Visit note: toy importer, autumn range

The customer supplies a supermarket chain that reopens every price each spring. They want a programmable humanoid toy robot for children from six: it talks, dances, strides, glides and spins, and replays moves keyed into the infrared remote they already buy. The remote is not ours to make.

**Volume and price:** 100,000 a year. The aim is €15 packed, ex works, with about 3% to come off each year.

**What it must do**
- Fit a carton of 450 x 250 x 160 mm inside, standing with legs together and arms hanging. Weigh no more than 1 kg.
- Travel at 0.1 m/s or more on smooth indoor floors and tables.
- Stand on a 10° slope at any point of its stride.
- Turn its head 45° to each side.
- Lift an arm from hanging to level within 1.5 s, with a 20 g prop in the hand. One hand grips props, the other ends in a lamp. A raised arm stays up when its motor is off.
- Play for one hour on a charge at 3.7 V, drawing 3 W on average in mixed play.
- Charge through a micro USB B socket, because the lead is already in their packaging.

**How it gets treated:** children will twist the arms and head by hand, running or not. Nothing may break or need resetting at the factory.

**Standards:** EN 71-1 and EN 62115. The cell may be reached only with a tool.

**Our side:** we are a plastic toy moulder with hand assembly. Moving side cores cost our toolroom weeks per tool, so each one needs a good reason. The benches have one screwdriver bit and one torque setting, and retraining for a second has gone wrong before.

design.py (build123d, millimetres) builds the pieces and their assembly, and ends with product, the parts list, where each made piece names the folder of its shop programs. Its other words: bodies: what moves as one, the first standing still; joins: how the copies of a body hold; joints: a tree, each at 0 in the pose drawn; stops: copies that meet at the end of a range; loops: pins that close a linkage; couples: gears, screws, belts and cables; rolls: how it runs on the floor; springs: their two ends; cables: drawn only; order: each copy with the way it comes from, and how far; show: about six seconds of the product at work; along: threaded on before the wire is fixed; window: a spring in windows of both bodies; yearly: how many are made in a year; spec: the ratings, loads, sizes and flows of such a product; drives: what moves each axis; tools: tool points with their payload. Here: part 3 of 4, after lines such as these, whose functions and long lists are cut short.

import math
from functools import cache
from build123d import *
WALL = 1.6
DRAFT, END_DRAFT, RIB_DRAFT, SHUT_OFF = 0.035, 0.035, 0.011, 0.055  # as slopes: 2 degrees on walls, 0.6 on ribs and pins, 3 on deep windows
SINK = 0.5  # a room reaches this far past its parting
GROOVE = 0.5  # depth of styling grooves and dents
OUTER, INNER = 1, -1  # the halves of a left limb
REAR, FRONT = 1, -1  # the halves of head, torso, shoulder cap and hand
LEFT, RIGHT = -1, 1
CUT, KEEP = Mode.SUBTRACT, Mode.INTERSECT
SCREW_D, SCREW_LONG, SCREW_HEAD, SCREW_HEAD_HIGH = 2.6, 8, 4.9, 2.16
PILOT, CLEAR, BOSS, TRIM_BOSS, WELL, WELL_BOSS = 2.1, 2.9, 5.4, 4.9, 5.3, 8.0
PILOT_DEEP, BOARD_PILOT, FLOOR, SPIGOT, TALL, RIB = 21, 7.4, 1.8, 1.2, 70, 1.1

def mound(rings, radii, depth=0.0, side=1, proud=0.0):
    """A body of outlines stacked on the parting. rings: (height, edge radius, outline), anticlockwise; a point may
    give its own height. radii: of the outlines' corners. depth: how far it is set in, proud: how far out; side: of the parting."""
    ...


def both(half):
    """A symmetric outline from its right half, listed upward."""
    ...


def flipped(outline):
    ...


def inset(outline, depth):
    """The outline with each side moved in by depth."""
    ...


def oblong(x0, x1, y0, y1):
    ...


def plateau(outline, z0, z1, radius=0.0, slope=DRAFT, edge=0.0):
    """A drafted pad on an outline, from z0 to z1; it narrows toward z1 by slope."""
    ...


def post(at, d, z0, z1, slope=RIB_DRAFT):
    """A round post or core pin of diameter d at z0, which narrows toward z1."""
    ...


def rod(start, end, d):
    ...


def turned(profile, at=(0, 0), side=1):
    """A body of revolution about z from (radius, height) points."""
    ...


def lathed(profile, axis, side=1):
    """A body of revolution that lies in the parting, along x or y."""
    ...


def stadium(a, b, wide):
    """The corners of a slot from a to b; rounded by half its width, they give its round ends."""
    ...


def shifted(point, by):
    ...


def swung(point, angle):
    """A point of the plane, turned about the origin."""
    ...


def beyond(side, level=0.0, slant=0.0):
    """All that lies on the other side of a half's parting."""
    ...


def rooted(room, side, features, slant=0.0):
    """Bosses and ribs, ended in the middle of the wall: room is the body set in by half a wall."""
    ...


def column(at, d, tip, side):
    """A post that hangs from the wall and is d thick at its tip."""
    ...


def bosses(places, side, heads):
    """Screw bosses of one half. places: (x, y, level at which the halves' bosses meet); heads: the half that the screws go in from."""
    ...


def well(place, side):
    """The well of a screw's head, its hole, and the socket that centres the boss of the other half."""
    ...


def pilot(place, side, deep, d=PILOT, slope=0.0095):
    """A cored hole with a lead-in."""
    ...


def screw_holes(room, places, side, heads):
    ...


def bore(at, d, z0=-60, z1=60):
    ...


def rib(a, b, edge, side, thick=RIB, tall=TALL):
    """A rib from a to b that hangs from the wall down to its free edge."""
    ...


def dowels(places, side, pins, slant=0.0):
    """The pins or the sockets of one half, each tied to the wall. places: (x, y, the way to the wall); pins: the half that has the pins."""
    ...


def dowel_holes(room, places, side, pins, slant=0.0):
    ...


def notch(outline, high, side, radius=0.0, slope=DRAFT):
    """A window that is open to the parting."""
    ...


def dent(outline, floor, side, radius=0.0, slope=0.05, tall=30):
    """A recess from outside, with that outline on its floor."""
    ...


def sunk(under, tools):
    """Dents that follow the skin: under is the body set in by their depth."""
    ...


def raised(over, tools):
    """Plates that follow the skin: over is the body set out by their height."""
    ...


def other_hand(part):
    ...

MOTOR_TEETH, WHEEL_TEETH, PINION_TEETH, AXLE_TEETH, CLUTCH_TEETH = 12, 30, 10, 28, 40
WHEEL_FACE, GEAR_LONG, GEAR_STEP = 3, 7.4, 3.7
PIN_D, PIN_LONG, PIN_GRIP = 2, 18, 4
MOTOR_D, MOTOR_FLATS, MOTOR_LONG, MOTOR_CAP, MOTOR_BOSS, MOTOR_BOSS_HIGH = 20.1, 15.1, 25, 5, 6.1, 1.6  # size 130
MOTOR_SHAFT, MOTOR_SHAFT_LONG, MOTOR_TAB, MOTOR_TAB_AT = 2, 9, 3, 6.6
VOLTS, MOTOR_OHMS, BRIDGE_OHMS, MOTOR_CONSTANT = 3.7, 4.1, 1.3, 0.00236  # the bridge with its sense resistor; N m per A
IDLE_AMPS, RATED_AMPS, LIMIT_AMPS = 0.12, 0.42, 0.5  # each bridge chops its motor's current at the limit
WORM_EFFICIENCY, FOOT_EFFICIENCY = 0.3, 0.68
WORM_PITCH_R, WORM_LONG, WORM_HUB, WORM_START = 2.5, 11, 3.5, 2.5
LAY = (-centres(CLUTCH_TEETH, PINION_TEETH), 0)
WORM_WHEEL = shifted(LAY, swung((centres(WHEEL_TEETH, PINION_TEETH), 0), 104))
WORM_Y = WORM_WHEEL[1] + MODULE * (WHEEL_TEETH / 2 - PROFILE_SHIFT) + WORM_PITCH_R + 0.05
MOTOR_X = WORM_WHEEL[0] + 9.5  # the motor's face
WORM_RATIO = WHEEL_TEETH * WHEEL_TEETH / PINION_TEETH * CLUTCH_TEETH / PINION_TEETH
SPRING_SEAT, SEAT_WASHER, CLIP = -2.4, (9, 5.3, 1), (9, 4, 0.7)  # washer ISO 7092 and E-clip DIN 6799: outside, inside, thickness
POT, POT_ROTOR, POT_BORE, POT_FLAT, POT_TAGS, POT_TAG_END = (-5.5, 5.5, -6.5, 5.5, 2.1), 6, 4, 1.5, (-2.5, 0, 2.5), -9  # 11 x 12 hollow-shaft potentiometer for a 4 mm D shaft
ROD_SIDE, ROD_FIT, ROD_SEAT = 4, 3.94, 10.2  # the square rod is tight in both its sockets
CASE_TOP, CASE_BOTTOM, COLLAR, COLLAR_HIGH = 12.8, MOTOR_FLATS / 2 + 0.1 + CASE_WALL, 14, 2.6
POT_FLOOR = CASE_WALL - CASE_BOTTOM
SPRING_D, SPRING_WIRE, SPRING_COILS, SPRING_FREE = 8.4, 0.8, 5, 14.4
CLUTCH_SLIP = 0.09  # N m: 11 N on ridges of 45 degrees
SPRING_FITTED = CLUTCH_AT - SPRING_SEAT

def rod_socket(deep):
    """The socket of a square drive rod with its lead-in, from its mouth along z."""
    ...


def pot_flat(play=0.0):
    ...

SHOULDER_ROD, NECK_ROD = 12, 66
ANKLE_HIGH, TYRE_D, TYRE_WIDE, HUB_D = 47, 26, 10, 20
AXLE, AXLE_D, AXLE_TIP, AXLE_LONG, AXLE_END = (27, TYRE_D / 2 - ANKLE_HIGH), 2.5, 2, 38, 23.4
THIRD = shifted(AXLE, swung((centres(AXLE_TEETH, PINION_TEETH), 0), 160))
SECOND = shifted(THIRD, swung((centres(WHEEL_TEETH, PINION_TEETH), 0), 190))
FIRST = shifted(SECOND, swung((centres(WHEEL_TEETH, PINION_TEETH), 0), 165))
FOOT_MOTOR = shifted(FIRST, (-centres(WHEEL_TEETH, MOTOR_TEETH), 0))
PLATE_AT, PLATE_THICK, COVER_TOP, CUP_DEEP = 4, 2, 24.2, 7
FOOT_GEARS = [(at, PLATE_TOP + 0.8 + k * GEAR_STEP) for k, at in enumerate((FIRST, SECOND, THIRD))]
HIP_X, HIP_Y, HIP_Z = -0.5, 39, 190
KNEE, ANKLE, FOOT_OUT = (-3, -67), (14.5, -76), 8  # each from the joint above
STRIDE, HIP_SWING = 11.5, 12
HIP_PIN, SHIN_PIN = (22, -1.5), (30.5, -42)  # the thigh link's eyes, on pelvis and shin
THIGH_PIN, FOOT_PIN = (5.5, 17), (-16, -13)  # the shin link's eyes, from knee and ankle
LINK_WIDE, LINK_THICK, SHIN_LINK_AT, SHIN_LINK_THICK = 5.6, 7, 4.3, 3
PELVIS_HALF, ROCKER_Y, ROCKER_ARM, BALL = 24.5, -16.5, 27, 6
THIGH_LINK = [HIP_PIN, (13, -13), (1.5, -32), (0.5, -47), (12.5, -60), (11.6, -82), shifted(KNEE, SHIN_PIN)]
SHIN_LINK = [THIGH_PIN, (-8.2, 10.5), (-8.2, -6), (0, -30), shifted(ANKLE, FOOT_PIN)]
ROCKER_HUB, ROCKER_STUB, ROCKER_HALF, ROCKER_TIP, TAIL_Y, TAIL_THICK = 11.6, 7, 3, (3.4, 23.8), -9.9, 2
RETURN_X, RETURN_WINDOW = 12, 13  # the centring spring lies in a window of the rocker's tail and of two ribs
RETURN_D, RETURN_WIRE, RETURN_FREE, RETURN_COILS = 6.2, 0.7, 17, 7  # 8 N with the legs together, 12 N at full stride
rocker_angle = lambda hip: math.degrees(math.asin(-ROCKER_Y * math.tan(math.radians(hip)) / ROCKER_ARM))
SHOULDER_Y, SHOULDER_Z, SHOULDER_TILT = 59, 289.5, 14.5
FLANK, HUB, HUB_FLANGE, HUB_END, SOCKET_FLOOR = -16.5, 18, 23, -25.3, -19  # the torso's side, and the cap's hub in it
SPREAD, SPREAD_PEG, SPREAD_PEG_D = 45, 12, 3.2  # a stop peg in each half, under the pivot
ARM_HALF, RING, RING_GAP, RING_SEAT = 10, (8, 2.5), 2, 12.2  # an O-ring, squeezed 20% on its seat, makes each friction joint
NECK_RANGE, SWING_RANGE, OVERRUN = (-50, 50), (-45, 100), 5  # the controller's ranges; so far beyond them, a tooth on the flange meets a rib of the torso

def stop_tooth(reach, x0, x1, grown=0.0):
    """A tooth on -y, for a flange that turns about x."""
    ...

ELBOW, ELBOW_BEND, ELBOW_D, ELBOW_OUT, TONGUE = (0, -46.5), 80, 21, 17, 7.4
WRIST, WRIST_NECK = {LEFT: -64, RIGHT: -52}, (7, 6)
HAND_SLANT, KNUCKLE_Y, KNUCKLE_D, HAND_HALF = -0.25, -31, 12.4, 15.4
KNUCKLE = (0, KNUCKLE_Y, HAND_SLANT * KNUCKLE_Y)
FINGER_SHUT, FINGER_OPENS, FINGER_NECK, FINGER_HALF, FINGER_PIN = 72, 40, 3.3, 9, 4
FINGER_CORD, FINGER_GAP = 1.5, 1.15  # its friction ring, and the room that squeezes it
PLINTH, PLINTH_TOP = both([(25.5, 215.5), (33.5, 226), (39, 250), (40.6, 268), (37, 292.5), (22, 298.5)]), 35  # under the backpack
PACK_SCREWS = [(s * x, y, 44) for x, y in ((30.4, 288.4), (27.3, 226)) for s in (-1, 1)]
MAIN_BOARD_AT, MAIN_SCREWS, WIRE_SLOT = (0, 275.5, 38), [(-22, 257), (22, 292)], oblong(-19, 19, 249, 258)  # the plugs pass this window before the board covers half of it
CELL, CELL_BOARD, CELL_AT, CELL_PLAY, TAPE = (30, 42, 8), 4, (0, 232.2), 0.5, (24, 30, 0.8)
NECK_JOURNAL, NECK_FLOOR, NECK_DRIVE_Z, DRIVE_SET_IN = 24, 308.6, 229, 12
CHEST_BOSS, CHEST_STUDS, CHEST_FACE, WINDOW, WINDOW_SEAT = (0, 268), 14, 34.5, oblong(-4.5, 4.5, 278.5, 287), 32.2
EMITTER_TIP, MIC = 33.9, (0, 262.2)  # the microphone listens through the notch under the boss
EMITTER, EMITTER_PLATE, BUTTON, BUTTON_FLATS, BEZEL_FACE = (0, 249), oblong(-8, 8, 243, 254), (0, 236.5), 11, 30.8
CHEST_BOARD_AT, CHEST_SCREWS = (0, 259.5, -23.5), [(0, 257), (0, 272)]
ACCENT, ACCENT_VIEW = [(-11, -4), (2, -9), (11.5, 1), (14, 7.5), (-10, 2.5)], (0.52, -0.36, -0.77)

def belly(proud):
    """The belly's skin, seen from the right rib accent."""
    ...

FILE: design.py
@cache
def make_right_accent():
    with BuildPart() as accent:
        add(raised(belly(1.4), [plateau(flipped(ACCENT), -9, 6, 0.8)]))
        add(belly(0.04), mode=CUT)
    return accent.part


def make_left_accent():
    return other_hand(make_right_accent())


PACK = [(25.05, 0, [(29, 212), (37, 224), (44, 266), (43, 288), (34, 302)]), (46, 4, [(28.2, 212.9), (36.2, 224.5), (43.2, 266), (42.2, 287.5), (33.3, 300.8)]),
        (0, 3, [(18, 220.5, 56.8), (22.5, 224, 57.8), (30.5, 265, 63.8), (29, 287.5, 62), (23, 294, 60.6)]), (65.6, 1.5, [(16, 261.5), (22, 262), (25, 265), (22, 268), (16, 268.6)])]
PACK_RADII = [6, 6, 8, 8, 8, 8, 8, 8, 6, 6]
PANEL, PANEL_FLOOR, SEAM_Y = oblong(-17, 17, 234, 257.5), 59, 264.5
SWITCH, SWITCH_TRAVEL, USB, CHARGE_LAMP, KNOB = (0, 252), 2, (8, 238.5), (-4, 238.5), (6, 7)
USB_OPENING = both([(3.4, -2), (4.3, -1.35), (4.3, 2.05)])  # micro USB B: 0.3 clear at each side of the socket's shell of 8 x 2.9, and more above and below
POWER_BOARD_AT, POWER_SCREWS = (0, 248.5, 52.8), [(-20, 240), (20, 240), (0, 262)]


@cache
def pack_skin(depth=0.0):
    return mound([(z, r, both(half)) for z, r, half in PACK], PACK_RADII, depth)


@cache
def pack_body(depth=0.0):
    grip = mound([(-70, 0, both([(26, 266.8), (24, 289)])), (-52, 1.5, both([(21, 277), (20, 287)]))], 4, side=-1, proud=depth)
    return pack_skin(depth).cut(grip, dent(inset(PANEL, -depth), PANEL_FLOOR - depth, REAR, slope=0.2, tall=10))


def make_backpack():
    (x, y), (wide, high), level = SWITCH, KNOB, POWER_BOARD_AT[2]
    usb = [shifted(USB, p) for p in USB_OPENING]
    with BuildPart() as pack:
        add(pack_body())
        add(sunk(pack_skin(GROOVE), [dent(oblong(u, u + 20, SEAM_Y - 0.6, SEAM_Y + 0.6), 20, REAR, slope=RIB_DRAFT, tall=50) for u in (-46.5, 26.5)]), mode=CUT)
        add(pack_body(WALL), mode=CUT)
        add(rooted(pack_body(WALL / 2), REAR, bosses(PACK_SCREWS, REAR, REAR) + [column(at, BOSS, level, REAR) for at in POWER_SCREWS]))
        add([well(place, REAR) for place in PACK_SCREWS] + [pilot((*at, level), REAR, BOARD_PILOT) for at in POWER_SCREWS], mode=CUT)
        slot = oblong(x - (wide + SWITCH_TRAVEL) / 2 - 0.5, x + (wide + SWITCH_TRAVEL) / 2 + 0.5, y - high / 2 - 0.3, y + high / 2 + 0.3)
        add([plateau(outline, PANEL_FLOOR + 1, PANEL_FLOOR - 2.5, slope=0) for outline in (slot, usb)] + [bore(CHARGE_LAMP, 2.6, PANEL_FLOOR - 2.5, PANEL_FLOOR + 1)], mode=CUT)
    return pack.part


def make_switch_knob():
    """Its feet straddle the switch and run under the panel, so it can't come out."""
    wide, high = KNOB
    with BuildPart() as knob:
        add(plateau(oblong(-wide / 2, wide / 2, -high / 2, high / 2), -1, 5, 0.5, 0.018))
        add(plateau(oblong(-wide / 2 - 0.2, wide / 2 + 0.2, -high / 2 - 2, high / 2 + 2), -1.7, -0.4))
        add(plateau(oblong(-wide, wide, -SWITCH_BODY[1] / 2 - 0.25, SWITCH_BODY[1] / 2 + 0.25), -2, 0), mode=CUT)
        add([plateau(oblong(x - 0.3, x + 0.3, -4, 4), 5.1, 4.6, slope=0.3) for x in (-1.5, 0, 1.5)], mode=CUT)
        add(plateau(oblong(-1.15, 1.15, -0.9, 0.9), -0.1, 3.7, slope=RIB_DRAFT), mode=CUT)  # the slide switch's lever
    return knob.part


# ---------------------------------------------------------------- neck: x back, y up from the floor, z to the left

NECK_D, NECK_KEY, HEAD_FLOOR = 33, 7, 333.6
NECK_SCREW, NECK_DOWELS, NECK_TOOTH = [(-8.5, 325.2, 0)], [(10.8, 326, 0)], 19
NAPE = (3, 315.5, 327)  # a raised plate on the back of the post: from x, and from y to y


@cache
def neck_body(side, depth=0.0):
    r, journal, low, top = NECK_D / 2 - depth, NECK_JOURNAL / 2 - depth, NECK_FLOOR - 4.4 + depth, HEAD_FLOOR - 1.05 - depth
    drum = lathed([(0, low - 0.3), (journal, low), (journal, NECK_FLOOR + 0.7 + depth), (r, NECK_FLOOR + 1 + depth), (r, top - 0.5), (0, top + 0.3)], "y", side)
    key = plateau(inset(oblong(-NECK_KEY, NECK_KEY, top - 3, HEAD_FLOOR + 2.6), depth), -2 * side, side * (NECK_KEY - depth), slope=RIB_DRAFT)
    return drum.fuse(key).cut(beyond(side, -SINK * (depth > 0)))


def neck_windows(side):
    socket = Plane.ZX.offset(NECK_FLOOR - 10) * rod_socket(NECK_DRIVE_Z + ROD_SEAT + NECK_ROD + 10.1 - NECK_FLOOR)
    return [notch(oblong(5.4, 10, NECK_FLOOR - 8, NECK_FLOOR), 2, side), notch(oblong(-2.5, 2.5, HEAD_FLOOR, HEAD_FLOOR + 4), 2, side), socket]


def neck_half(side):
    low, room = NECK_FLOOR - 4.4, neck_body(side, WALL)
    flange = [(0, low - 5.6), (4.4, low - 5.3), (4.8, low - 4.8), (4.8, low - 0.4), (15, low + 0.1), (15, low + 1.7), (11.2, low + 1.9), (10.6, low + 2.5), (0, low + 2.2)]
    with BuildPart() as half:
        add(neck_body(side))
        add(plateau(oblong(-10, 10, HEAD_FLOOR + 0.8, HEAD_FLOOR + 2.55), 0, side * 10, slope=RIB_DRAFT))
        add(lathed([(0, 310), (NECK_D / 2 + 0.9, 310), (NECK_D / 2 + 0.9, 330), (0, 330)], "y", side) & plateau(oblong(NAPE[0], 20, *NAPE[1:]), 0, side * 20, slope=0.018))
        add(room, mode=CUT)
        add(lathed(flange, "y", side).cut(beyond(side)))
        if side == OUTER:
            add(stop_tooth(NECK_TOOTH, 295, 315).rotate(Axis.Z, 90).rotate(Axis.Y, -90) & plateau(oblong(-9, 9, low + 0.04, low + 1.73), 12, NECK_TOOTH + 1, slope=0.0095))
        add(rooted(neck_body(side, WALL / 2), side, bosses(NECK_SCREW, side, INNER) + dowels(NECK_DOWELS, side, INNER)))
        add(screw_holes(room, NECK_SCREW, side, INNER) + dowel_holes(room, NECK_DOWELS, side, INNER), mode=CUT)
        add(neck_windows(side), mode=CUT)
    return half.part


def make_left_neck():
    return neck_half(OUTER)


def make_right_neck():
    return neck_half(INNER)


# ---------------------------------------------------------------- head: x right, y up from the floor, z back from its seam

HEAD_SEAM, FACE_LEAN, FACE_MIDDLE, FACE_SUNK = -4, 16.7, (360, 31), 1.5
FACE = Plane((0, FACE_MIDDLE[0], -FACE_MIDDLE[1]), x_dir=(-1, 0, 0), z_dir=(0, *swung((0, -1), FACE_LEAN))).offset(-FACE_SUNK)
BROW = Plane((0, 394, -24.4), x_dir=(-1, 0, 0), z_dir=(0, *swung((0, -1), -FACE_LEAN)))


def on_plane(plane, outline, out=0.0):
    """The outline, seen from the front, laid on a leaning plane."""
    slope, start = plane.z_dir.Y / plane.z_dir.Z, plane.offset(out).origin
    return [(x, y, slope * (y - start.Y) - start.Z) for x, y in outline]


HEAD_RIM = both([(13, 319.5), (31, 325.5), (44, 345), (45, 370), (37, 388), (14, 397)])
HEAD = {REAR: [(25, 20, both([(12, 324.5), (25.5, 332), (42, 349), (43.5, 369), (35, 386), (13, 395)])), (47, 20, both([(8, 340.5), (19.5, 346), (30, 355), (31.5, 369), (25, 382), (9, 389)])),
               (53, 6, both([(4, 355), (9, 356), (13, 361), (13, 369), (10, 374), (4, 377)]))],
        FRONT: [(0, 12, [(x, y, 22.5 - (y - 330) * 0.15) for x, y in both([(12.6, 321), (30, 326.8), (42, 345.3), (42.8, 369.5), (36.4, 387.3), (13.5, 396)])]),
                (0, 2.5, on_plane(FACE, both([(10, 330.2), (25.5, 332), (33.5, 347), (34, 369), (32.5, 386), (12, 392)]), FACE_SUNK))]}
HEAD_RADII = [30, 30, 30, 30, 12, 30, 30, 12, 30, 30, 30, 30]
CROWN_RIM = both([(37, 370), (37, 385), (24, 395), (12.5, 402.8)])
CROWN = {REAR: [(26, 20, both([(35, 370.6), (35, 383.5), (22.5, 393), (11, 400.3)])), (55.5, 2.5, both([(21, 371.2), (21, 385), (14, 389.8), (5, 392.3)]))],
         FRONT: [(0, 1, on_plane(BROW, both([(32, 383), (32, 385.8), (21, 394.4), (11.6, 401.9)]), 1.2))]}
PEAK = both([(10, 386.8), (23, 381.6), (34, 379.2), (50, 379.2), (50, 410)])  # the crown's edge, seen from behind
HEAD_SCREWS = [(s * x, y, 0) for x, y in ((25, 335), (24, 387)) for s in (-1, 1)]
SIDE = [(0, 333.5), (10, 336), (26, 347), (34.5, 362), (30, 376), (16, 383), (0, 384), (-17, 383), (-20.6, 379), (-29.5, 343), (-26, 335.5)]  # z and y of the side panels
EAR, EAR_D, EAR_SEAT = (10.5, 361.5), 30, 42.4
GRILLE, PINHOLE, GRILLE_HOLE = (0, 354), (0, 385), 1.9
GRILLE_HOLES = [(0, 0)] + [shifted((0, 0), swung((r, 0), a)) for r, angles in ((7, (60, 120, 240, 300)), (6.2, (22, 158, 202, 338)), (12.5, (24, 70, 110, 156, 204, 250, 290, 336))) for a in angles]
SPEAKER_D, SPEAKER_SEAT = 28, 36.5
VISOR = both([(8, -26.5), (22.5, -24), (30, -6), (29.5, 25), (10, 25.8)])  # on the face
VISOR_RADII = [12, 12, 12, 2.5, 12, 12, 2.5, 12, 12, 12]
BROW_OUTLINE, LENS, LENS_D = both([(28, -9), (19.3, -0.7), (10.6, 6.4)]), (0, -3.4), 11
EYE_X, EYE_Y, EYE_PITCH, EYE_DOTS, VISOR_POSTS, MASK_THICK = 15.2, 11.5, 3.2, (7, 5), [(-12, -6), (12, -6)], 1.3
EYE_LEDS = [(s * EYE_X + EYE_PITCH * (i - EYE_DOTS[0] // 2), EYE_Y + EYE_PITCH * (j - EYE_DOTS[1] // 2)) for s in (-1, 1) for i in range(EYE_DOTS[0]) for j in range(EYE_DOTS[1])]


@cache
def egg(side, depth=0.0):
    return mound([(0, 0, HEAD_RIM), *HEAD[side]], HEAD_RADII, depth, side)


@cache
def head_body(side, depth=0.0):
    crown = mound([(0, 0, CROWN_RIM), *CROWN[side]], [1, 4, 10, 5, 5, 10, 4, 1], depth, side)
    if side == REAR:
        hollow = [crown & plateau(oblong(-21, 21, 382, 410), -2, 40.1 - depth)] if depth else []
        return egg(side, depth).fuse(crown & plateau(inset(PEAK, depth), -2, 60, slope=0.018), *hollow)
    body = egg(side, depth).fuse(crown)
    return body.cut(FACE * plateau(oblong(-40, 40, -40, 25.5), -depth, 9, slope=0), BROW * plateau(oblong(-40, 40, -12, 15), -depth, 9, slope=0)) if depth else body


def side_prism(grown, hand=RIGHT):
    """The side panel's outline, drawn out across the head."""
    outline = inset(SIDE, -grown)
    return Plane((0, 0, 0), x_dir=(0, 0, 1), z_dir=(-1, 0, 0)) * plateau(outline, -hand * 27, -hand * 52, 5, 0.018)


def head_windows(side):
    neck = rod((0, 312, -HEAD_SEAM), (0, HEAD_FLOOR - 1.5, -HEAD_SEAM), NECK_D + 2)
    arch = plateau(both([(18.5, 310), (18.5, 327), (12, HEAD_FLOOR - 1.4)]), -2, 50, 3, RIB_DRAFT)
    return [side_prism(0.15, hand) for hand in (LEFT, RIGHT)] + [arch if side == REAR else neck]


def head_shell(side):
    room, seat = head_body(side, WALL), NECK_KEY + 0.12  # the head's screws draw the two notches up to the neck's key
    floor = rib((-19.6, HEAD_FLOOR), (19.6, HEAD_FLOOR), side * 0.25, side, 1.1, 48).cut(notch(oblong(-seat, seat, 330, 337), NECK_KEY - 0.02 - side * HEAD_SEAM, side, slope=RIB_DRAFT))
    cheeks = [rib((x, 318), (x, HEAD_FLOOR), side * 0.3, side, 1.2, 47) for x in (-19.5, 19.5)]
    cheeks += [rib((s * 19.6, HEAD_FLOOR), (s * 23, HEAD_FLOOR), side * 1.5, side, 1.1, 40) for s in (-1, 1)]
    cheeks += [rib((x * 1.1, y + 3.4), (x * 1.15, y + 5), 0.25, side, 4.6, 24) for x, y, _ in HEAD_SCREWS[2:] if side == REAR]  # tie the upper bosses to the crown
    with BuildPart() as shell:
        add(head_body(side))
        add([room, *head_windows(side)], mode=CUT)
        add(rooted(head_body(side, WALL / 2), side, bosses(HEAD_SCREWS, side, REAR) + [floor, *cheeks]))
        add(screw_holes(room, HEAD_SCREWS, side, REAR), mode=CUT)
    return shell.part


def crown_ways(grown=0.0):
    # the upper wells run out of the crown, in channels without a feather edge
    return [dent(stadium((x, y), (x * 1.14, y + 5), 4.4 + grown), 22 - grown / 2, REAR, 2.2 + grown / 2, 0.012, 36) for x, y, _ in HEAD_SCREWS[2:]]


def make_head_rear():
    r = SPEAKER_D / 2
    seat = turned([(r - 0.7, SPEAKER_SEAT), (r + 0.1, SPEAKER_SEAT), (r + 0.15, SPEAKER_SEAT - 2.5), (r + 1.2, SPEAKER_SEAT - 2.5), (r + 1.7, 58), (r - 1.3, 58)], GRILLE)
    with BuildPart() as shell:
        add([head_shell(REAR), *rooted(egg(REAR, WALL / 2), REAR, [seat])])
        add(crown_ways() + [bore(shifted(GRILLE, at), GRILLE_HOLE, 38, 58) for at in GRILLE_HOLES] + [bore(PINHOLE, 1.5, 38, 58)], mode=CUT)
    return shell.part


def face_recess(plane, outline, radii):
    """A seat on a leaning plane, whose walls lie along the pull."""
    seen = [(x, plane.from_local_coords((0, y, 0.7)).Y) for x, y in outline]
    return plateau(inset(seen, -0.85), -45, -15, radii, 0.018) & plane * plateau(oblong(-40, 40, -40, 40), 0, 12, slope=0)


def eye_window():
    return plateau(both([(16, 349), (16, 357), (26.8, 360), (26.8, 379.6)]), -40, -18, slope=RIB_DRAFT)


def make_head_front():
    with BuildPart() as shell:
        add(head_shell(FRONT), clean=False)
        add([face_recess(FACE, VISOR, VISOR_RADII), face_recess(BROW, both([(28, -11), *BROW_OUTLINE[:3]]), 0.9), eye_window()], mode=CUT)
    return shell.part


SIDE_PLANE = Plane((0, EAR[1], EAR[0]), x_dir=(0, 0, -1), z_dir=(1, 0, 0))


@cache
def whole_egg(depth=0.0):
    """Both halves of the head, seen from the right ear."""
    halves = [egg(side, depth).cut(beyond(side)) if depth else egg(side) for side in (FRONT, REAR)]
    return halves[0].fuse(halves[1]).moved(SIDE_PLANE.location.inverse())


def side_body(depth=0.0):
    drum = post((0, 0), EAR_D + 5 - 2 * depth, 30, EAR_SEAT + 1.4 - depth, 0.05)
    return whole_egg(depth).fuse(drum).cut(post((0, 0), EAR_D + 1.1 + 2 * depth, 50, EAR_SEAT - depth, 0.018))


def side_panel(side):
    """Its flange lies inside the head's shells; a screw under the ear ties the two panels together."""
    away, place = SIDE_PLANE.location.inverse(), (0, 0, 0)
    with BuildPart() as panel:
        add(side_body() & side_prism(0).moved(away))
        add(whole_egg(WALL + 0.28) & side_prism(2).cut(FACE * plateau(oblong(-40, 40, -40, 40), -WALL - 0.2, 15, slope=0)).moved(away))
        add(side_body(WALL + 1.4), mode=CUT)
        add([boss & beyond(1, EAR_SEAT - 1) for boss in bosses([place], 1, side)])
        add(well(place, 1) if side > 0 else pilot(place, 1, PILOT_DEEP), mode=CUT)
    return panel.part


def make_right_side_panel():
    return side_panel(RIGHT)


def make_left_side_panel():
    return other_hand(side_panel(LEFT))


def make_ear():
    r = EAR_D / 2
    with BuildPart() as ear:
        with BuildSketch(Plane.XZ):
            with BuildLine():
                Polyline((0, 4.2), (0, 2.4), (r - 6, 1.5), (r - 3, 0), (r, 0), (r - 0.1, 1.8), (r - 1.6, 2.2))
                TangentArc((0, 4.2), (r - 1.6, 2.2), tangent=(1, 0))
            make_face()
        revolve()
        add([post(swung((r, 0), 6 + 12 * k), 2.2, 3, 1.2, 0.2) for k in range(30)], mode=CUT)
    return ear.part


def visor_body(depth=0.0):
    grown = lambda u, v: [(x * u, y * v) for x, y in VISOR]
    return mound([(0, 0, VISOR), (1.2, 1, inset(VISOR, 0.1)), (5.2, 20, grown(0.72, 0.76)), (7.4, 8, grown(0.3, 0.36))] if not depth else
                 [(-SINK, 0, inset(VISOR, 1.6)), (3.4, 20, grown(0.7, 0.73)), (5.6, 8, grown(0.3, 0.36))], VISOR_RADII)


def make_visor():
    """Its posts take the screws that clamp mask, shell and eye board together."""
    end = -MASK_THICK - WALL + 0.05
    with BuildPart() as visor:
        add(visor_body())
        add(visor_body(WALL), mode=CUT)
        add([post(at, BOSS + 0.2, 5.9, end) for at in VISOR_POSTS])
        add([pilot((*at, end), 1, 7.4, PILOT + 0.1) for at in VISOR_POSTS], mode=CUT)
    return visor.part


def make_eye_mask():
    with BuildPart() as mask:
        add(plateau(VISOR, 0, MASK_THICK, VISOR_RADII))
        add([bore(at, 2) for at in EYE_LEDS] + [bore(at, BOSS + 0.3) for at in VISOR_POSTS], mode=CUT)
    return mask.part


def make_brow():
    r = LENS_D / 2
    with BuildPart() as brow:
        add(mound([(0, 0, BROW_OUTLINE), (1, 0.5, inset(BROW_OUTLINE, 0.05)), (3.6, 3, both([(12, -8.6), (9, -4), (5, 0)]))], 1.5))
        add(turned([(0, 0.5), (r, 0.5), (r - 0.3, 5.4), (r - 1.6, 5.4), (r - 2.4, 3.9), (2.2, 3.9), (1.4, 4.4), (0, 4.6)], LENS))
        add(post(LENS, LENS_D - 3.6, -0.1, 2.3, 0.2), mode=CUT)
    return brow.part


# ---------------------------------------------------------------- circuit boards and springs

BOARD_THICK, CHEST_THICK, BOARD_HOLE = 1.2, 1.6, 2.8  # the chest board bears the push on its button
MAIN_BOARD, POWER_BOARD, CHEST_BOARD, EYE_BOARD = (-26.5, 26.5, -22.5, 22.5), (-24, 24, -15.5, 17.5), (-5.4, 5.4, -28.5, 28.5), (-27, 27, -11, 24.5)
from_board = lambda origin, places: [(x - origin[0], y - origin[1]) for x, y in places]
MAIN_HOLES, POWER_HOLES, CHEST_HOLES = from_board(MAIN_BOARD_AT, MAIN_SCREWS), from_board(POWER_BOARD_AT, POWER_SCREWS), from_board(CHEST_BOARD_AT, CHEST_SCREWS)
SWITCH_ON_BOARD, USB_ON_BOARD, LAMP_ON_BOARD = from_board(POWER_BOARD_AT, (SWITCH, USB, CHARGE_LAMP))
BUTTON_ON_BOARD, EMITTER_ON_BOARD, MIC_ON_BOARD, WINDOW_ON_BOARD = from_board(CHEST_BOARD_AT, (BUTTON, EMITTER, shifted(MIC, (0, 1.8)), (0, (WINDOW[0][1] + WINDOW[2][1]) / 2)))
MOTOR_SOCKETS = {name: (-13 + 7.5 * k, -18.5, 0) for k, name in enumerate(("left wheel", "left shoulder", "neck", "right shoulder", "right wheel"))}  # x, y, angle
ANGLE_SOCKETS = {name: (22.6, 7.2 * k - 7, 90) for k, name in enumerate(("right shoulder", "left shoulder", "neck"))}
MAIN_SOCKETS = {"supply": (-22, -3.2, 90), "chest": (-22.6, 6.4, 270), "eyes": (-22.6, 16, 270), "speaker": (15, 11, 0), "lamp": (15, 4, 0)}
POWER_SOCKETS, CHEST_SOCKET, EYE_SOCKET, FOIL_PAD = {"cell": (-2.1, -7.8, 180), "supply": (-12, -7.8, 180)}, (0, 22, 90), (20.5, -5, 0), (-24, -1.8)
LED_LEGS, EMITTER_HIGH, SLEEVE = (-1.27, 1.27), 5.2, (5, 4, 8)
EMITTER_RISE = EMITTER_TIP - EMITTER_HIGH + CHEST_BOARD_AT[2]  # of its flange over the board
SWITCH_PINS, SWITCH_LEGS, SWITCH_BODY, SWITCH_LEVER = (-2, 0, 2), (-4.1, 4.1), (8.6, 4.4, 4.5), (2, 1.5, 4)
TACT_SIDE, TACT_BODY, TACT_HIGH, TACT_TRAVEL = 6, 3.5, 4.3, 0.25
RETURN_TURN = math.radians(rocker_angle(STRIDE))
RETURN_LONG = RETURN_WINDOW / 2 * (1 + 1 / math.cos(RETURN_TURN)) - (RETURN_X + RETURN_D / 2) * math.tan(RETURN_TURN)
STANDING, HANGING = (Align.CENTER, Align.CENTER, Align.MIN), (Align.CENTER, Align.CENTER, Align.MAX)


def bare_board(size, holes, drills=(), thick=BOARD_THICK):
    x0, x1, y0, y1 = size
    with BuildPart() as board:
        with BuildSketch():
            with Locations(((x0 + x1) / 2, (y0 + y1) / 2)):
                RectangleRounded(x1 - x0, y1 - y0, 2)
        extrude(amount=thick)
        add([bore(at, BOARD_HOLE) for at in holes] + [bore(at, d) for at, d in drills], mode=CUT)
    return board.part


def make_main_board():
    return bare_board(MAIN_BOARD, MAIN_HOLES)


def make_power_board():
    return bare_board(POWER_BOARD, POWER_HOLES, [(shifted(SWITCH_ON_BOARD, (x, 0)), d) for row, d in ((SWITCH_PINS, 0.9), (SWITCH_LEGS, 1.3)) for x in row])


def make_chest_board():
    return bare_board(CHEST_BOARD, CHEST_HOLES, [(shifted(EMITTER_ON_BOARD, (x, 0)), 0.9) for x in LED_LEGS], CHEST_THICK)


def make_eye_board():
    return bare_board(EYE_BOARD, VISOR_POSTS)


def coil(d, wire, long):
    with BuildPart() as spring:
        Cylinder(d / 2, long, align=STANDING)
        Cylinder(d / 2 - wire, long, align=STANDING, mode=CUT)
    return spring.part


def make_clutch_spring():
    return coil(SPRING_D, SPRING_WIRE, SPRING_FITTED)


def make_centring_spring():
    return coil(RETURN_D, RETURN_WIRE, RETURN_LONG)


# ---------------------------------------------------------------- bought parts

SPEAKER_HIGH, SPEAKER_TRAY, SPEAKER_RIM, FOIL = 5, 2.6, 0.6, (14, 14, 0.1)
WASHER = (9, 3.2, 0.8)


def make_screw():
    r, head, long = SCREW_D / 2, SCREW_HEAD / 2, SCREW_LONG
    with BuildPart() as screw:
        add(turned([(0, -long), (0.25, -long), (r, 2.08 - long), (r, 0), (head, 0), (head, 1.25), (1.65, SCREW_HEAD_HIGH), (0, SCREW_HEAD_HIGH)]))
        add([plateau(oblong(-a, a, -b, b), SCREW_HEAD_HIGH, 1, slope=0.1) for a, b in ((1.3, 0.3), (0.3, 1.3))], mode=CUT)
    return screw.part


def make_pin():
    with BuildPart() as pin:
        Cylinder(PIN_D / 2, PIN_LONG, align=STANDING)
        chamfer(pin.edges().filter_by(GeomType.CIRCLE), 0.2)
    return pin.part


def make_washer(size=WASHER):
    with BuildPart() as washer:
        Cylinder(size[0] / 2, size[2], align=STANDING)
        Hole(size[1] / 2)
    return washer.part


def make_clutch_washer():
    return make_washer(SEAT_WASHER)


def make_emitter_sleeve():
    """Keeps the emitter's stray light from the receiver."""
    return make_washer(SLEEVE)


def make_clutch_clip():
    outside, groove, thick = CLIP
    with BuildPart() as clip:
        with BuildSketch():
            Circle(outside / 2)
            Circle(groove / 2, mode=CUT)
            Rectangle(outside, 0.82 * groove, align=(Align.MIN, Align.CENTER), mode=CUT)
        extrude(amount=thick)
    return clip.part


def make_friction_ring(size=RING):
    d, cord = size
    with BuildPart() as ring:
        Torus((d + cord) / 2, cord / 2)
    return ring.part


def make_finger_ring():
    return make_friction_ring((FINGER_PIN, FINGER_CORD))


def make_motor():
    with BuildPart() as motor:
        for less, top, long in ((0, 0, MOTOR_LONG - MOTOR_CAP), (1, MOTOR_CAP - MOTOR_LONG, MOTOR_CAP)):  # can and end cap
            with BuildSketch(Plane.XY.offset(top)):
                Circle((MOTOR_D - less) / 2)
                Rectangle(MOTOR_D + 1, MOTOR_FLATS - less, mode=KEEP)
            extrude(amount=-long)
            if not less:
                fillet(motor.faces().sort_by(Axis.Z)[-1].edges(), 0.9)
        add([bore((0, 0), MOTOR_BOSS, 0, MOTOR_BOSS_HIGH), bore((0, 0), MOTOR_BOSS, -MOTOR_LONG, -MOTOR_LONG - MOTOR_TAB / 2)])
        add(bore((0, 0), MOTOR_SHAFT + 0.04, -MOTOR_BOSS_HIGH - 1, 5), mode=CUT)
        with Locations(*[(x, 0, -MOTOR_LONG) for x in (-MOTOR_TAB_AT, MOTOR_TAB_AT)]):
            Box(0.4, 2, MOTOR_TAB, align=HANGING)
    return motor.part


def make_motor_shaft():
    with BuildPart() as shaft:
        add(bore((0, 0), MOTOR_SHAFT, -MOTOR_BOSS_HIGH - 0.9, MOTOR_SHAFT_LONG))
        chamfer(shaft.edges().group_by(Axis.Z)[-1], 0.2)
    return shaft.part


def make_potentiometer():
    x0, x1, y0, y1, high = POT
    with BuildPart() as body:
        add(plateau(oblong(x0, x1, y0, y1), 0, high, slope=0))
        add(bore((0, 0), POT_ROTOR + 0.1), mode=CUT)
        with Locations(*[(x, (y0 + POT_TAG_END) / 2, high / 2) for x in POT_TAGS]):
            Box(0.8, y0 - POT_TAG_END, 0.2)  # solder tags
    return body.part


def make_potentiometer_rotor():
    with BuildPart() as rotor:
        add(bore((0, 0), POT_ROTOR, 0.1, POT[4]))
        add(bore((0, 0), POT_BORE).cut(pot_flat(0.02).moved(Location((0, 0, -POT_FLOOR)))), mode=CUT)
    return rotor.part


def make_slide_switch():
    long, wide, high = SWITCH_BODY
    with BuildPart() as body:
        Box(long, wide, high, align=STANDING)
        with Locations((0, 0, high)):
            Box(SWITCH_LEVER[0] + SWITCH_TRAVEL + 0.2, SWITCH_LEVER[1] + 0.2, 2, mode=CUT)
        for row, size in ((SWITCH_PINS, (0.6, 0.4)), (SWITCH_LEGS, (0.3, 1.1))):
            with Locations(*[(x, 0, 0) for x in row]):
                Box(*size, 3, align=HANGING)
    return body.part


def make_slide_lever():
    with BuildPart() as lever:
        with Locations((-SWITCH_TRAVEL / 2, 0, SWITCH_BODY[2] - 0.95)):
            Box(*SWITCH_LEVER[:2], SWITCH_LEVER[2] + 0.95, align=STANDING)
    return lever.part


def make_tact_switch():
    with BuildPart() as body:
        Box(TACT_SIDE, TACT_SIDE, TACT_BODY, align=STANDING)
        add(bore((0, 0), 3.7, TACT_BODY - 1.3, 5), mode=CUT)
        with GridLocations(7.4, 4.5, 2, 2):
            Box(1.6, 0.7, 0.3, align=STANDING)
    return body.part


def make_tact_plunger():
    with BuildPart() as plunger:
        add(bore((0, 0), 3.5, TACT_BODY - 0.8, TACT_HIGH))
    return plunger.part


def make_speaker():
    r, rim, tray = SPEAKER_D / 2, -SPEAKER_RIM, -SPEAKER_TRAY - 0.5
    with BuildPart() as speaker:
        add(turned([(0, -1), (4.9, -2), (r - 2.8, rim), (r - 2, rim), (r - 2, 0), (r, 0), (r, rim - 0.5), (r - 2.3, rim - 0.5), (11.4, tray), (6.75, tray), (6.75, -SPEAKER_HIGH), (0, -SPEAKER_HIGH)]))
        with Locations((0, -8.9, tray)):
            Box(5.1, 3.6, 0.6, align=HANGING)  # solder pads
    return speaker.part


def make_cell():
    wide, long, thick = CELL
    with BuildPart() as cell:
        with Locations((0, (long - CELL_BOARD) / 2, 0)):
            Box(wide, long - CELL_BOARD, thick, align=STANDING)
        fillet(cell.edges().filter_by(Axis.Y), 0.3 * thick)
        with Locations((0, long - CELL_BOARD / 2, thick / 2)):
            Box(wide - 3, CELL_BOARD, 0.8 * thick)  # its protection board, under tape
    return cell.part


def slab(size):
    with BuildPart() as sheet:
        Box(*size, align=STANDING)
    return sheet.part


def make_cell_tape():
    return slab(TAPE)


def make_touch_foil():
    return slab(FOIL)


def led(d, high, legs):
    with BuildPart() as lamp:
        add([bore((0, 0), d + 0.8, 0, 1), bore((0, 0), d, 1, high - d / 2)])
        with Locations((0, 0, high - d / 2)):
            Sphere(d / 2)
        with Locations(*[(x, 0, 0) for x in LED_LEGS]):
            Box(0.5, 0.5, legs, align=HANGING)
    return lamp.part


def make_lamp():
    return led(5, 8.6, 4)


def make_emitter():
    return led(3, EMITTER_HIGH, EMITTER_RISE + CHEST_THICK + 0.8)



HANDS = (LEFT, RIGHT)
NECK_TURN, SWING, SPREADS, BENDS = 48, {LEFT: 27, RIGHT: -40}, {LEFT: 7, RIGHT: 2}, {LEFT: 9, RIGHT: 9}
heading = lambda a, b: math.degrees(math.atan2(b[1] - a[1], b[0] - a[0]))
spun = lambda at, angle, z=0.0: Location((*at, z), (0, 0, angle))

def four_bar(pivot, arm, anchor, long):
    """How far a link turns about its pivot, if the end of its arm is tied to an anchor by a bar."""
    reach, gap = math.hypot(*arm), math.dist(pivot, anchor)
    corner = math.degrees(math.acos((reach**2 + gap**2 - long**2) / (2 * reach * gap)))
    return min(((heading(pivot, anchor) + way * corner - heading((0, 0), arm) + 180) % 360 - 180 for way in (-1, 1)), key=abs)


def leg_links(hip):
    """Thigh, shin, foot, thigh link and shin link, from the hip."""
    knee, upper = swung(KNEE, hip), swung(shifted(KNEE, THIGH_PIN), hip)
    shin = four_bar(knee, SHIN_PIN, HIP_PIN, math.dist(THIGH_LINK[0], THIGH_LINK[-1]))
    ankle = shifted(knee, swung(ANKLE, shin))
    foot = four_bar(ankle, FOOT_PIN, upper, math.dist(SHIN_LINK[0], SHIN_LINK[-1]))
    bar = lambda path, a, b: spun(a, heading(a, b) - heading(path[0], path[-1])) * Pos(-path[0][0], -path[0][1])
    return spun((0, 0), hip), spun(knee, shin), spun(ankle, foot), bar(THIGH_LINK, HIP_PIN, shifted(knee, swung(SHIN_PIN, shin))), bar(SHIN_LINK, upper, shifted(ankle, swung(FOOT_PIN, foot)))


def put(frame, hand, point=(0, 0, 0), up=1, spin=0.0):
    """The place of a piece that both sides share, given as on the left limb."""
    way = -hand * up
    return frame * Pos(point[0], point[1], -hand * point[2]) * Rot(90 - 90 * way, 0, 0) * Rot(0, 0, way * spin)


def screws(frame, hand, places, heads):
    return [put(frame, hand, (x, y, z + heads * FLOOR), heads) for x, y, z in places]


SIDEWAYS, FROM_BEHIND = Plane.XZ.location, Plane.YZ.location
BODY = Pos(0, 0, ANKLE_HIGH - HIP_Z - leg_links(STRIDE)[2].position.Y)
TORSO_AT, PELVIS_AT = BODY * FROM_BEHIND, BODY * Pos(HIP_X, 0, HIP_Z) * SIDEWAYS
ROCKER_AT = BODY * spun((HIP_X, 0), rocker_angle(STRIDE), HIP_Z + ROCKER_Y)
HIP_AT = {hand: PELVIS_AT * Pos(0, 0, -hand * HIP_Y) for hand in HANDS}
THIGH_AT, SHIN_AT, FOOT_AT, THIGH_LINK_AT, SHIN_BAR_AT = ({hand: HIP_AT[hand] * leg_links(-hand * STRIDE)[k] * Pos(0, 0, -hand * out) for hand in HANDS}
                                                          for k, out in enumerate((0, 0, FOOT_OUT, 0, SHIN_LINK_AT + SHIN_LINK_THICK / 2)))
SHOULDER_AT = {hand: BODY * Pos(0, hand * SHOULDER_Y, SHOULDER_Z) * SIDEWAYS * Rot(hand * SHOULDER_TILT, 0, 0) for hand in HANDS}
CAP_AT = {hand: SHOULDER_AT[hand] * Rot(0, 0, -SWING[hand]) * Rot(0, hand * 90, 0) for hand in HANDS}
ARM_AT = {hand: SHOULDER_AT[hand] * Rot(0, 0, -SWING[hand]) * Rot(hand * SPREADS[hand], 0, 0) for hand in HANDS}
FOREARM_AT = {hand: ARM_AT[hand] * spun(ELBOW, -BENDS[hand]) for hand in HANDS}
CONE_AT, CLAW_AT = (FOREARM_AT[hand] * Pos(0, WRIST[hand]) for hand in HANDS)
FINGERS_AT = CLAW_AT * Pos(0, KNUCKLE_Y, -KNUCKLE[2]) * Rot(-FINGER_SHUT, 0, 0)
NECK_AT = BODY * Rot(0, 0, NECK_TURN) * SIDEWAYS
HEAD_AT = BODY * Rot(0, 0, NECK_TURN) * Pos(HEAD_SEAM, 0, 0) * FROM_BEHIND
FACE_AT, EARS_AT = HEAD_AT * FACE.location, HEAD_AT * SIDE_PLANE.location
SPEAKER_AT, FOIL_AT = HEAD_AT * Pos(*GRILLE, SPEAKER_SEAT), HEAD_AT * Location((0, 400.81, -12), (88.25, 0, 0))
EYE_BOARD_AT = FACE_AT * Pos(0, 0, -WALL - BOARD_THICK)
MAIN_AT, POWER_AT = TORSO_AT * Pos(*MAIN_BOARD_AT), TORSO_AT * Pos(*POWER_BOARD_AT) * Pos(0, 0, -BOARD_THICK)
FORWARD = Rot(0, 180, 0)
CHEST_AT = TORSO_AT * Pos(*CHEST_BOARD_AT) * FORWARD * Pos(0, 0, -CHEST_THICK)
SWITCH_AT, TACT_AT = POWER_AT * Pos(*SWITCH_ON_BOARD, BOARD_THICK), CHEST_AT * spun(BUTTON_ON_BOARD, 90, CHEST_THICK)
LEVER_AT, CELL_PLACE = SWITCH_AT * Pos(-SWITCH_TRAVEL / 2, 0), TORSO_AT * spun(shifted(CELL_AT, (-CELL[1] / 2, 0)), -90, PLINTH_TOP + TAPE[2])
EMITTER_AT = CHEST_AT * Pos(*EMITTER_ON_BOARD, CHEST_THICK)
RETURN_AT = PELVIS_AT * Pos(RETURN_X, TAIL_Y, -RETURN_WINDOW / 2)


def meshing(a, teeth_a, angle_a, b, teeth_b):
    """The angle of the gear at b whose teeth fall into the gaps of the gear at a."""
    line = heading(a, b)
    return line + 180 - (180 - teeth_a * (line - angle_a)) / teeth_b


# The three worm drives: left shoulder, right shoulder, neck.
DRIVE_AT = [SHOULDER_AT[hand] * Rot(0, 90 + hand * 90, 180) * Pos(0, 0, FLANK - DRIVE_SET_IN - CASE_TOP) for hand in HANDS] + [BODY * spun((0, 0), -90, NECK_DRIVE_Z)]
OUTPUT_TURN, WORM_PHASE = [-SWING[LEFT], SWING[RIGHT], NECK_TURN], 195
OUTPUT_AT = [frame * Rot(0, 0, turn) for frame, turn in zip(DRIVE_AT, OUTPUT_TURN)]
LAY_TURN = [meshing((0, 0), CLUTCH_TEETH, turn, LAY, PINION_TEETH) for turn in OUTPUT_TURN]
WHEEL_TURN = [meshing(LAY, WHEEL_TEETH, turn, WORM_WHEEL, PINION_TEETH) for turn in LAY_TURN]
LAY_AT = [frame * spun(LAY, turn, GEAR_STEP - WHEEL_FACE / 2) for frame, turn in zip(DRIVE_AT, LAY_TURN)]
WORM_WHEEL_AT = [frame * spun(WORM_WHEEL, turn, -WHEEL_FACE / 2) for frame, turn in zip(DRIVE_AT, WHEEL_TURN)]
WORM_MOTOR_AT = [frame * Plane((MOTOR_X, WORM_Y, 0), x_dir=(0, 1, 0), z_dir=(-1, 0, 0)).location for frame in DRIVE_AT]
WORM_AT = [motor * spun((0, 0), WORM_PHASE - WHEEL_TEETH * turn, WORM_START) for motor, turn in zip(WORM_MOTOR_AT, WHEEL_TURN)]
POT_AT = [frame * Pos(0, 0, POT_FLOOR) for frame in DRIVE_AT]

# The two wheel drives.
FOOT_TURNS = [meshing(FOOT_MOTOR, MOTOR_TEETH, 0, FIRST, WHEEL_TEETH)]
for driver, driven, count in ((FIRST, SECOND, WHEEL_TEETH), (SECOND, THIRD, WHEEL_TEETH), (THIRD, AXLE, AXLE_TEETH)):
    FOOT_TURNS.append(meshing(driver, PINION_TEETH, FOOT_TURNS[-1], driven, count))
in_feet = lambda *point, **how: [put(FOOT_AT[hand], hand, point, **how) for hand in HANDS]
FOOT_MOTOR_AT = in_feet(*FOOT_MOTOR, PLATE_AT, spin=90)
FOOT_GEAR_AT = [put(FOOT_AT[hand], hand, (*at, z), spin=turn) for hand in HANDS for (at, z), turn in zip(FOOT_GEARS, FOOT_TURNS)]


# ---------------------------------------------------------------- what the product's description is made from

SIDES = {LEFT: "Left", RIGHT: "Right"}
DRIVES = ["left shoulder", "right shoulder", "neck"]
WHITE, GREY, BLACK, NATURAL, SMOKED = "#e6e6ea plastic", "#66686b plastic", "#151515 plastic", "#f0ead8 plastic", "#2a2220 plastic"


def spot(frame, *point):
    return [round(v, 3) for v in (frame * Pos(*point or (0, 0, 0))).position]


def way(frame, *vector):
    return [round(v, 5) for v in (frame * Pos(*vector)).position - frame.position]


def copies(name, first, count=1):
    return [f"{name}-{first + k}" for k in range(count)]


def moulded(finish, material, *names):
    return {name: {"folder": name.lower().replace(" ", "_"), "material": material, "finish": finish} for name in names}


def handed(*names):
    return [f"{side} {name}" for side in SIDES.values() for name in names]


def bought(what, *names, **more):
    return {name: {"bought": what, **more} for name in names}


def hinge(name, on, moves, frame, at=(0, 0, 0), axis=(0, 0, 1), **more):
    return {"name": name, "type": "hinge", "on": on, "moves": moves, "at": spot(frame, *at), "axis": way(frame, *axis), **more}


def step(names, frame=None, vector=(0, 0, 1), travel=60):
    return {"put": [names] if isinstance(names, str) else names} | ({} if frame is None else {"from": way(frame, *vector), "travel": travel})


def group(name, *steps):
    return {"group": name, "steps": list(steps)}


def drive(joint, by, ratio, efficiency, slip=math.inf):
    """What a motor gives through its gears: rated and speed at RATED_AMPS, peak at the bridge's limit or where the clutch slips."""
    torque = lambda amps: math.floor(1000 * min((amps - IDLE_AMPS) * MOTOR_CONSTANT * ratio * efficiency, slip)) / 1000
    speed = math.degrees((VOLTS - RATED_AMPS * (MOTOR_OHMS + BRIDGE_OHMS)) / MOTOR_CONSTANT) / ratio
    return {"joint": joint, "by": by, "rated": torque(RATED_AMPS), "peak": torque(LIMIT_AMPS), "speed": round(speed)}


BODIES, JOINS, JOINTS, STOPS, LOOPS, COUPLES, MOTORS, ORDER = {"torso": []}, [], [], [], [], [], [], []
UP, DOWN = (0, 0, 1), (0, 0, -1)

for k, name in enumerate(DRIVES):
    n, frame, of = k + 1, DRIVE_AT[k], lambda *pieces: [f"{piece}-{k + 1}" for piece in pieces]
    BODIES |= {f"{name} worm": of("Motor shaft", "Worm"), f"{name} worm wheel": of("Worm wheel"), f"{name} lay gear": of("Lay gear")}
    BODIES[name] = of("Clutch gear", "Output shaft", "Clutch spring", "Clutch washer", "Clutch clip", "Potentiometer rotor") + [f"Shoulder rod-{n}" if k < 2 else "Neck rod-1"]
    bar = BODIES[name][-1]
    JOINS += [[*of("Worm", "Motor shaft"), "press"], [bar, *of("Output shaft"), "press"], [*of("Potentiometer", "Gear case bottom"), "press"]]
    JOINS += [[pin, *of("Gear case bottom"), "press"] for pin in copies("Gear pin", 2 * k + 1, 2)]
    JOINTS += [hinge(f"{name} {gear}", "torso", f"{name} {gear}", at[k]) for gear, at in (("lay gear", LAY_AT), ("worm wheel", WORM_WHEEL_AT), ("worm", WORM_AT))]
    COUPLES += [{"follows": f"{name} lay gear", "drive": name, "ratio": CLUTCH_TEETH / PINION_TEETH * (-1 if k else 1), "between": of("Lay gear", "Clutch gear")},
                {"follows": f"{name} worm wheel", "drive": f"{name} lay gear", "ratio": -WHEEL_TEETH / PINION_TEETH, "between": of("Worm wheel", "Lay gear")},
                {"follows": f"{name} worm", "drive": f"{name} worm wheel", "ratio": -WHEEL_TEETH, "between": of("Worm", "Worm wheel")}]
    MOTORS.append(drive(name, of("Motor", "Motor shaft"), WORM_RATIO, WORM_EFFICIENCY, CLUTCH_SLIP))
    ORDER += [group(f"{name} motor", step(of("Motor", "Motor shaft")), step(of("Worm"), WORM_AT[k], UP, 20)),
              group(f"{name} clutch", step(of("Output shaft")), *(step(of(piece), frame, DOWN, 25) for piece in ("Clutch gear", "Clutch spring", "Clutch washer")), step(of("Clutch clip"), OUTPUT_AT[k], (-1, 0, 0), 12)),
              group(f"{name} drive", step(of("Gear case bottom")), step(copies("Gear pin", 2 * k + 1, 2), frame, UP, 35), step(of("Potentiometer", "Potentiometer rotor"), frame, UP, 25), step(of("Worm wheel"), frame, UP, 30),
                    step(f"@{name} motor", frame, UP, 30), step(of("Lay gear"), frame, UP, 35), step(f"@{name} clutch", frame, UP, 35),
                    step(of("Gear case top"), frame, UP, 30), step(copies("Gear case screw", 2 * k + 1, 2), frame, DOWN, 25), step(bar, frame, UP, 12))]

BODIES["neck"] += ["Left neck-1", "Right neck-1", "Neck screw-1", "Head rear-1", "Head front-1", *copies("Head screw", 1, 4), "Right side panel-1", "Left side panel-1", "Panel screw-1", "Ear-1", "Ear-2",
                   "Eye mask-1", "Visor-1", "Brow-1", "Eye board-1", *copies("Eye board screw", 1, 2), "Speaker-1", "Touch foil-1"]
JOINTS.append(hinge("neck", "torso", "neck", DRIVE_AT[2], range=[a - NECK_TURN for a in NECK_RANGE]))
JOINS += [[a, b, "glue"] for a, b in (("Ear-1", "Left side panel-1"), ("Ear-2", "Right side panel-1"), ("Brow-1", "Head front-1"), ("Speaker-1", "Head rear-1"), ("Touch foil-1", "Head front-1"))]
ORDER += [group("neck post", step("Left neck-1"), step("Right neck-1", NECK_AT, DOWN, 25), step("Neck screw-1", NECK_AT, DOWN, 30)),
          group("side panels", step("Right side panel-1"), step("Left side panel-1", EARS_AT, DOWN, 20), step("Panel screw-1", EARS_AT, UP, 60)),
          group("back of head", step("Head rear-1"), step("Speaker-1", HEAD_AT, DOWN, 50)),
          group("head", step("Head front-1"), step("Touch foil-1", HEAD_AT, UP, 30), step("Eye mask-1", HEAD_AT, DOWN, 20), step("Visor-1", FACE_AT, UP, 20), step("Brow-1", HEAD_AT, DOWN, 20),
                step("Eye board-1", HEAD_AT, UP, 45), step(copies("Eye board screw", 1, 2), FACE_AT, DOWN, 42), step("@side panels", HEAD_AT, UP, 50), step("@neck post", HEAD_AT, UP, 30),
                step("@back of head", HEAD_AT, UP, 60), step(copies("Head screw", 1, 4), HEAD_AT, UP, 70), step("Ear-1", EARS_AT, DOWN, 15), step("Ear-2", EARS_AT, UP, 15)),
          group("head and drive", step("@neck drive"), step("@head", BODY, UP, 20))]

LAMP_END = ["Cone outer-1", "Cone inner-1", "Dome-1", "Lamp-1", "Hose-1", "Forearm guard-1", "Forearm guard-2", *copies("Forearm screw", 1, 2)]
CLAW_END = ["Palm-1", "Thumb-1", "Hand back-1", "Cuff-1", "Palm screw-1", "Finger ring-1", "Forearm screw-3"]
JOINS += [[a, b, "glue"] for a, b in (("Thumb-1", "Palm-1"), ("Cone outer-1", "Cone inner-1"), ("Lamp-1", "Cone outer-1"), ("Forearm guard-1", "Left forearm outer-1"), ("Forearm guard-2", "Left forearm inner-1"))]
ORDER += [group("lamp cone", step("Cone outer-1"), step("Dome-1", CONE_AT, DOWN, 30), step("Cone inner-1", CONE_AT, DOWN, 30), step("Lamp-1", CONE_AT, (0, 1, 0), 15)),
          group("left forearm", step("Left forearm outer-1"), step("@lamp cone", CONE_AT, DOWN, 35), step("Hose-1", CONE_AT, DOWN, 15), step("Left forearm inner-1", CONE_AT, DOWN, 30),
                step(copies("Forearm screw", 1, 2), CONE_AT, DOWN, 35), step("Forearm guard-1", CONE_AT, UP, 12), step("Forearm guard-2", CONE_AT, DOWN, 12)),
          group("fingers", step("Fingers-1"), step("Finger ring-1", CLAW_AT, (1, 0, 0), 12)),
          group("claw", step("Palm-1"), step("@fingers", CLAW_AT, DOWN, 25) | {"turn": {"at": spot(FINGERS_AT), "axis": way(FINGERS_AT, 1, 0), "angle": FINGER_SHUT}},
                step("Hand back-1", CLAW_AT, DOWN, 25), step("Cuff-1", CLAW_AT, DOWN, 40), step("Palm screw-1", CLAW_AT, UP, 35), step("Thumb-1", CLAW_AT, UP, 15)),
          group("right forearm", step("Right forearm outer-1"), step("@claw", CLAW_AT, UP, 40), step("Right forearm inner-1", CLAW_AT, UP, 40), step("Forearm screw-3", CLAW_AT, UP, 35))]

for k, (hand, side) in enumerate(SIDES.items()):
    low, of, own, inward = side.lower(), lambda *pieces: [f"{piece}-{k + 1}" for piece in pieces], lambda *pieces: [f"{side} {piece}-1" for piece in pieces], (0, 0, hand)
    arm, back = ARM_AT[hand], (0, 0, hand)
    BODIES[f"{low} shoulder"] += own("cap front", "cap rear") + of("Cap screw", "Spread ring")
    BODIES[f"{low} upper arm"] = own("upper arm outer", "upper arm inner") + copies("Upper arm screw", 2 * k + 1, 2) + of("Elbow ring")
    BODIES[f"{low} forearm"] = own("forearm outer", "forearm inner") + (LAMP_END if hand == LEFT else CLAW_END)
    JOINTS += [hinge(f"{low} shoulder", "torso", f"{low} shoulder", SHOULDER_AT[hand], axis=DOWN, range=[a - SWING[hand] for a in SWING_RANGE]),
               hinge(f"{low} spread", f"{low} shoulder", f"{low} upper arm", arm, axis=(hand, 0, 0), range=[-SPREADS[hand], SPREAD - SPREADS[hand]], holds_by=of("Spread ring") + own("upper arm outer")),
               hinge(f"{low} elbow", f"{low} upper arm", f"{low} forearm", FOREARM_AT[hand], axis=DOWN, range=[-BENDS[hand], ELBOW_BEND - BENDS[hand]], holds_by=of("Elbow ring") + own("forearm inner"))]
    STOPS += [{"joint": f"{low} spread", "at": end - SPREADS[hand], "between": own(half, "cap front")} for end, half in ((0, "upper arm outer"), (SPREAD, "upper arm inner"))]
    STOPS += [{"joint": f"{low} elbow", "at": end - BENDS[hand], "between": own("forearm outer", "upper arm outer")} for end in (0, ELBOW_BEND)]
    ORDER += [group(f"{low} arm", step(own("upper arm outer")), step(f"@{low} forearm", arm, inward, 50), step(of("Elbow ring"), arm, inward, 30), step(own("upper arm inner"), arm, inward, 40),
                    step(copies("Upper arm screw", 2 * k + 1, 2), arm, inward, 35)),
              group(f"{low} arm and cap", step(own("cap front")), step(f"@{low} arm", CAP_AT[hand], back, 45), step(of("Spread ring"), CAP_AT[hand], back, 20), step(own("cap rear"), CAP_AT[hand], back, 45),
                    step(of("Cap screw"), CAP_AT[hand], back, 35)),
              group(f"{low} arm and drive", step(f"@{low} shoulder drive"), step(f"@{low} arm and cap", DRIVE_AT[k], UP, 20))]

BODIES["fingers"] = ["Fingers-1"]
JOINTS.append(hinge("fingers", "right forearm", "fingers", FINGERS_AT, axis=(1, 0, 0), range=[0, FINGER_OPENS], holds_by=["Finger ring-1", "Fingers-1"]))
STOPS += [{"joint": "fingers", "at": end, "between": ["Fingers-1", piece]} for end, piece in ((0, "Palm-1"), (FINGER_OPENS, "Hand back-1"))]

BALL_PATH = tuple(Vector(ROCKER_Y / math.cos(math.radians(STRIDE)) - ROCKER_Y, ROCKER_ARM * (1 - math.cos(math.radians(rocker_angle(STRIDE))))).normalized())  # down and inward in the thigh's slot
BODIES["rocker"] = ["Rocker-1"]
JOINTS.append(hinge("rocker", "torso", "rocker", ROCKER_AT, range=[rocker_angle(a) - rocker_angle(STRIDE) for a in (-HIP_SWING, HIP_SWING)]))
STOPS += [{"joint": "rocker", "at": end, "between": ["Rocker-1", piece]} for end, piece in zip(JOINTS[-1]["range"], ("Right pelvis-1", "Left pelvis-1"))]
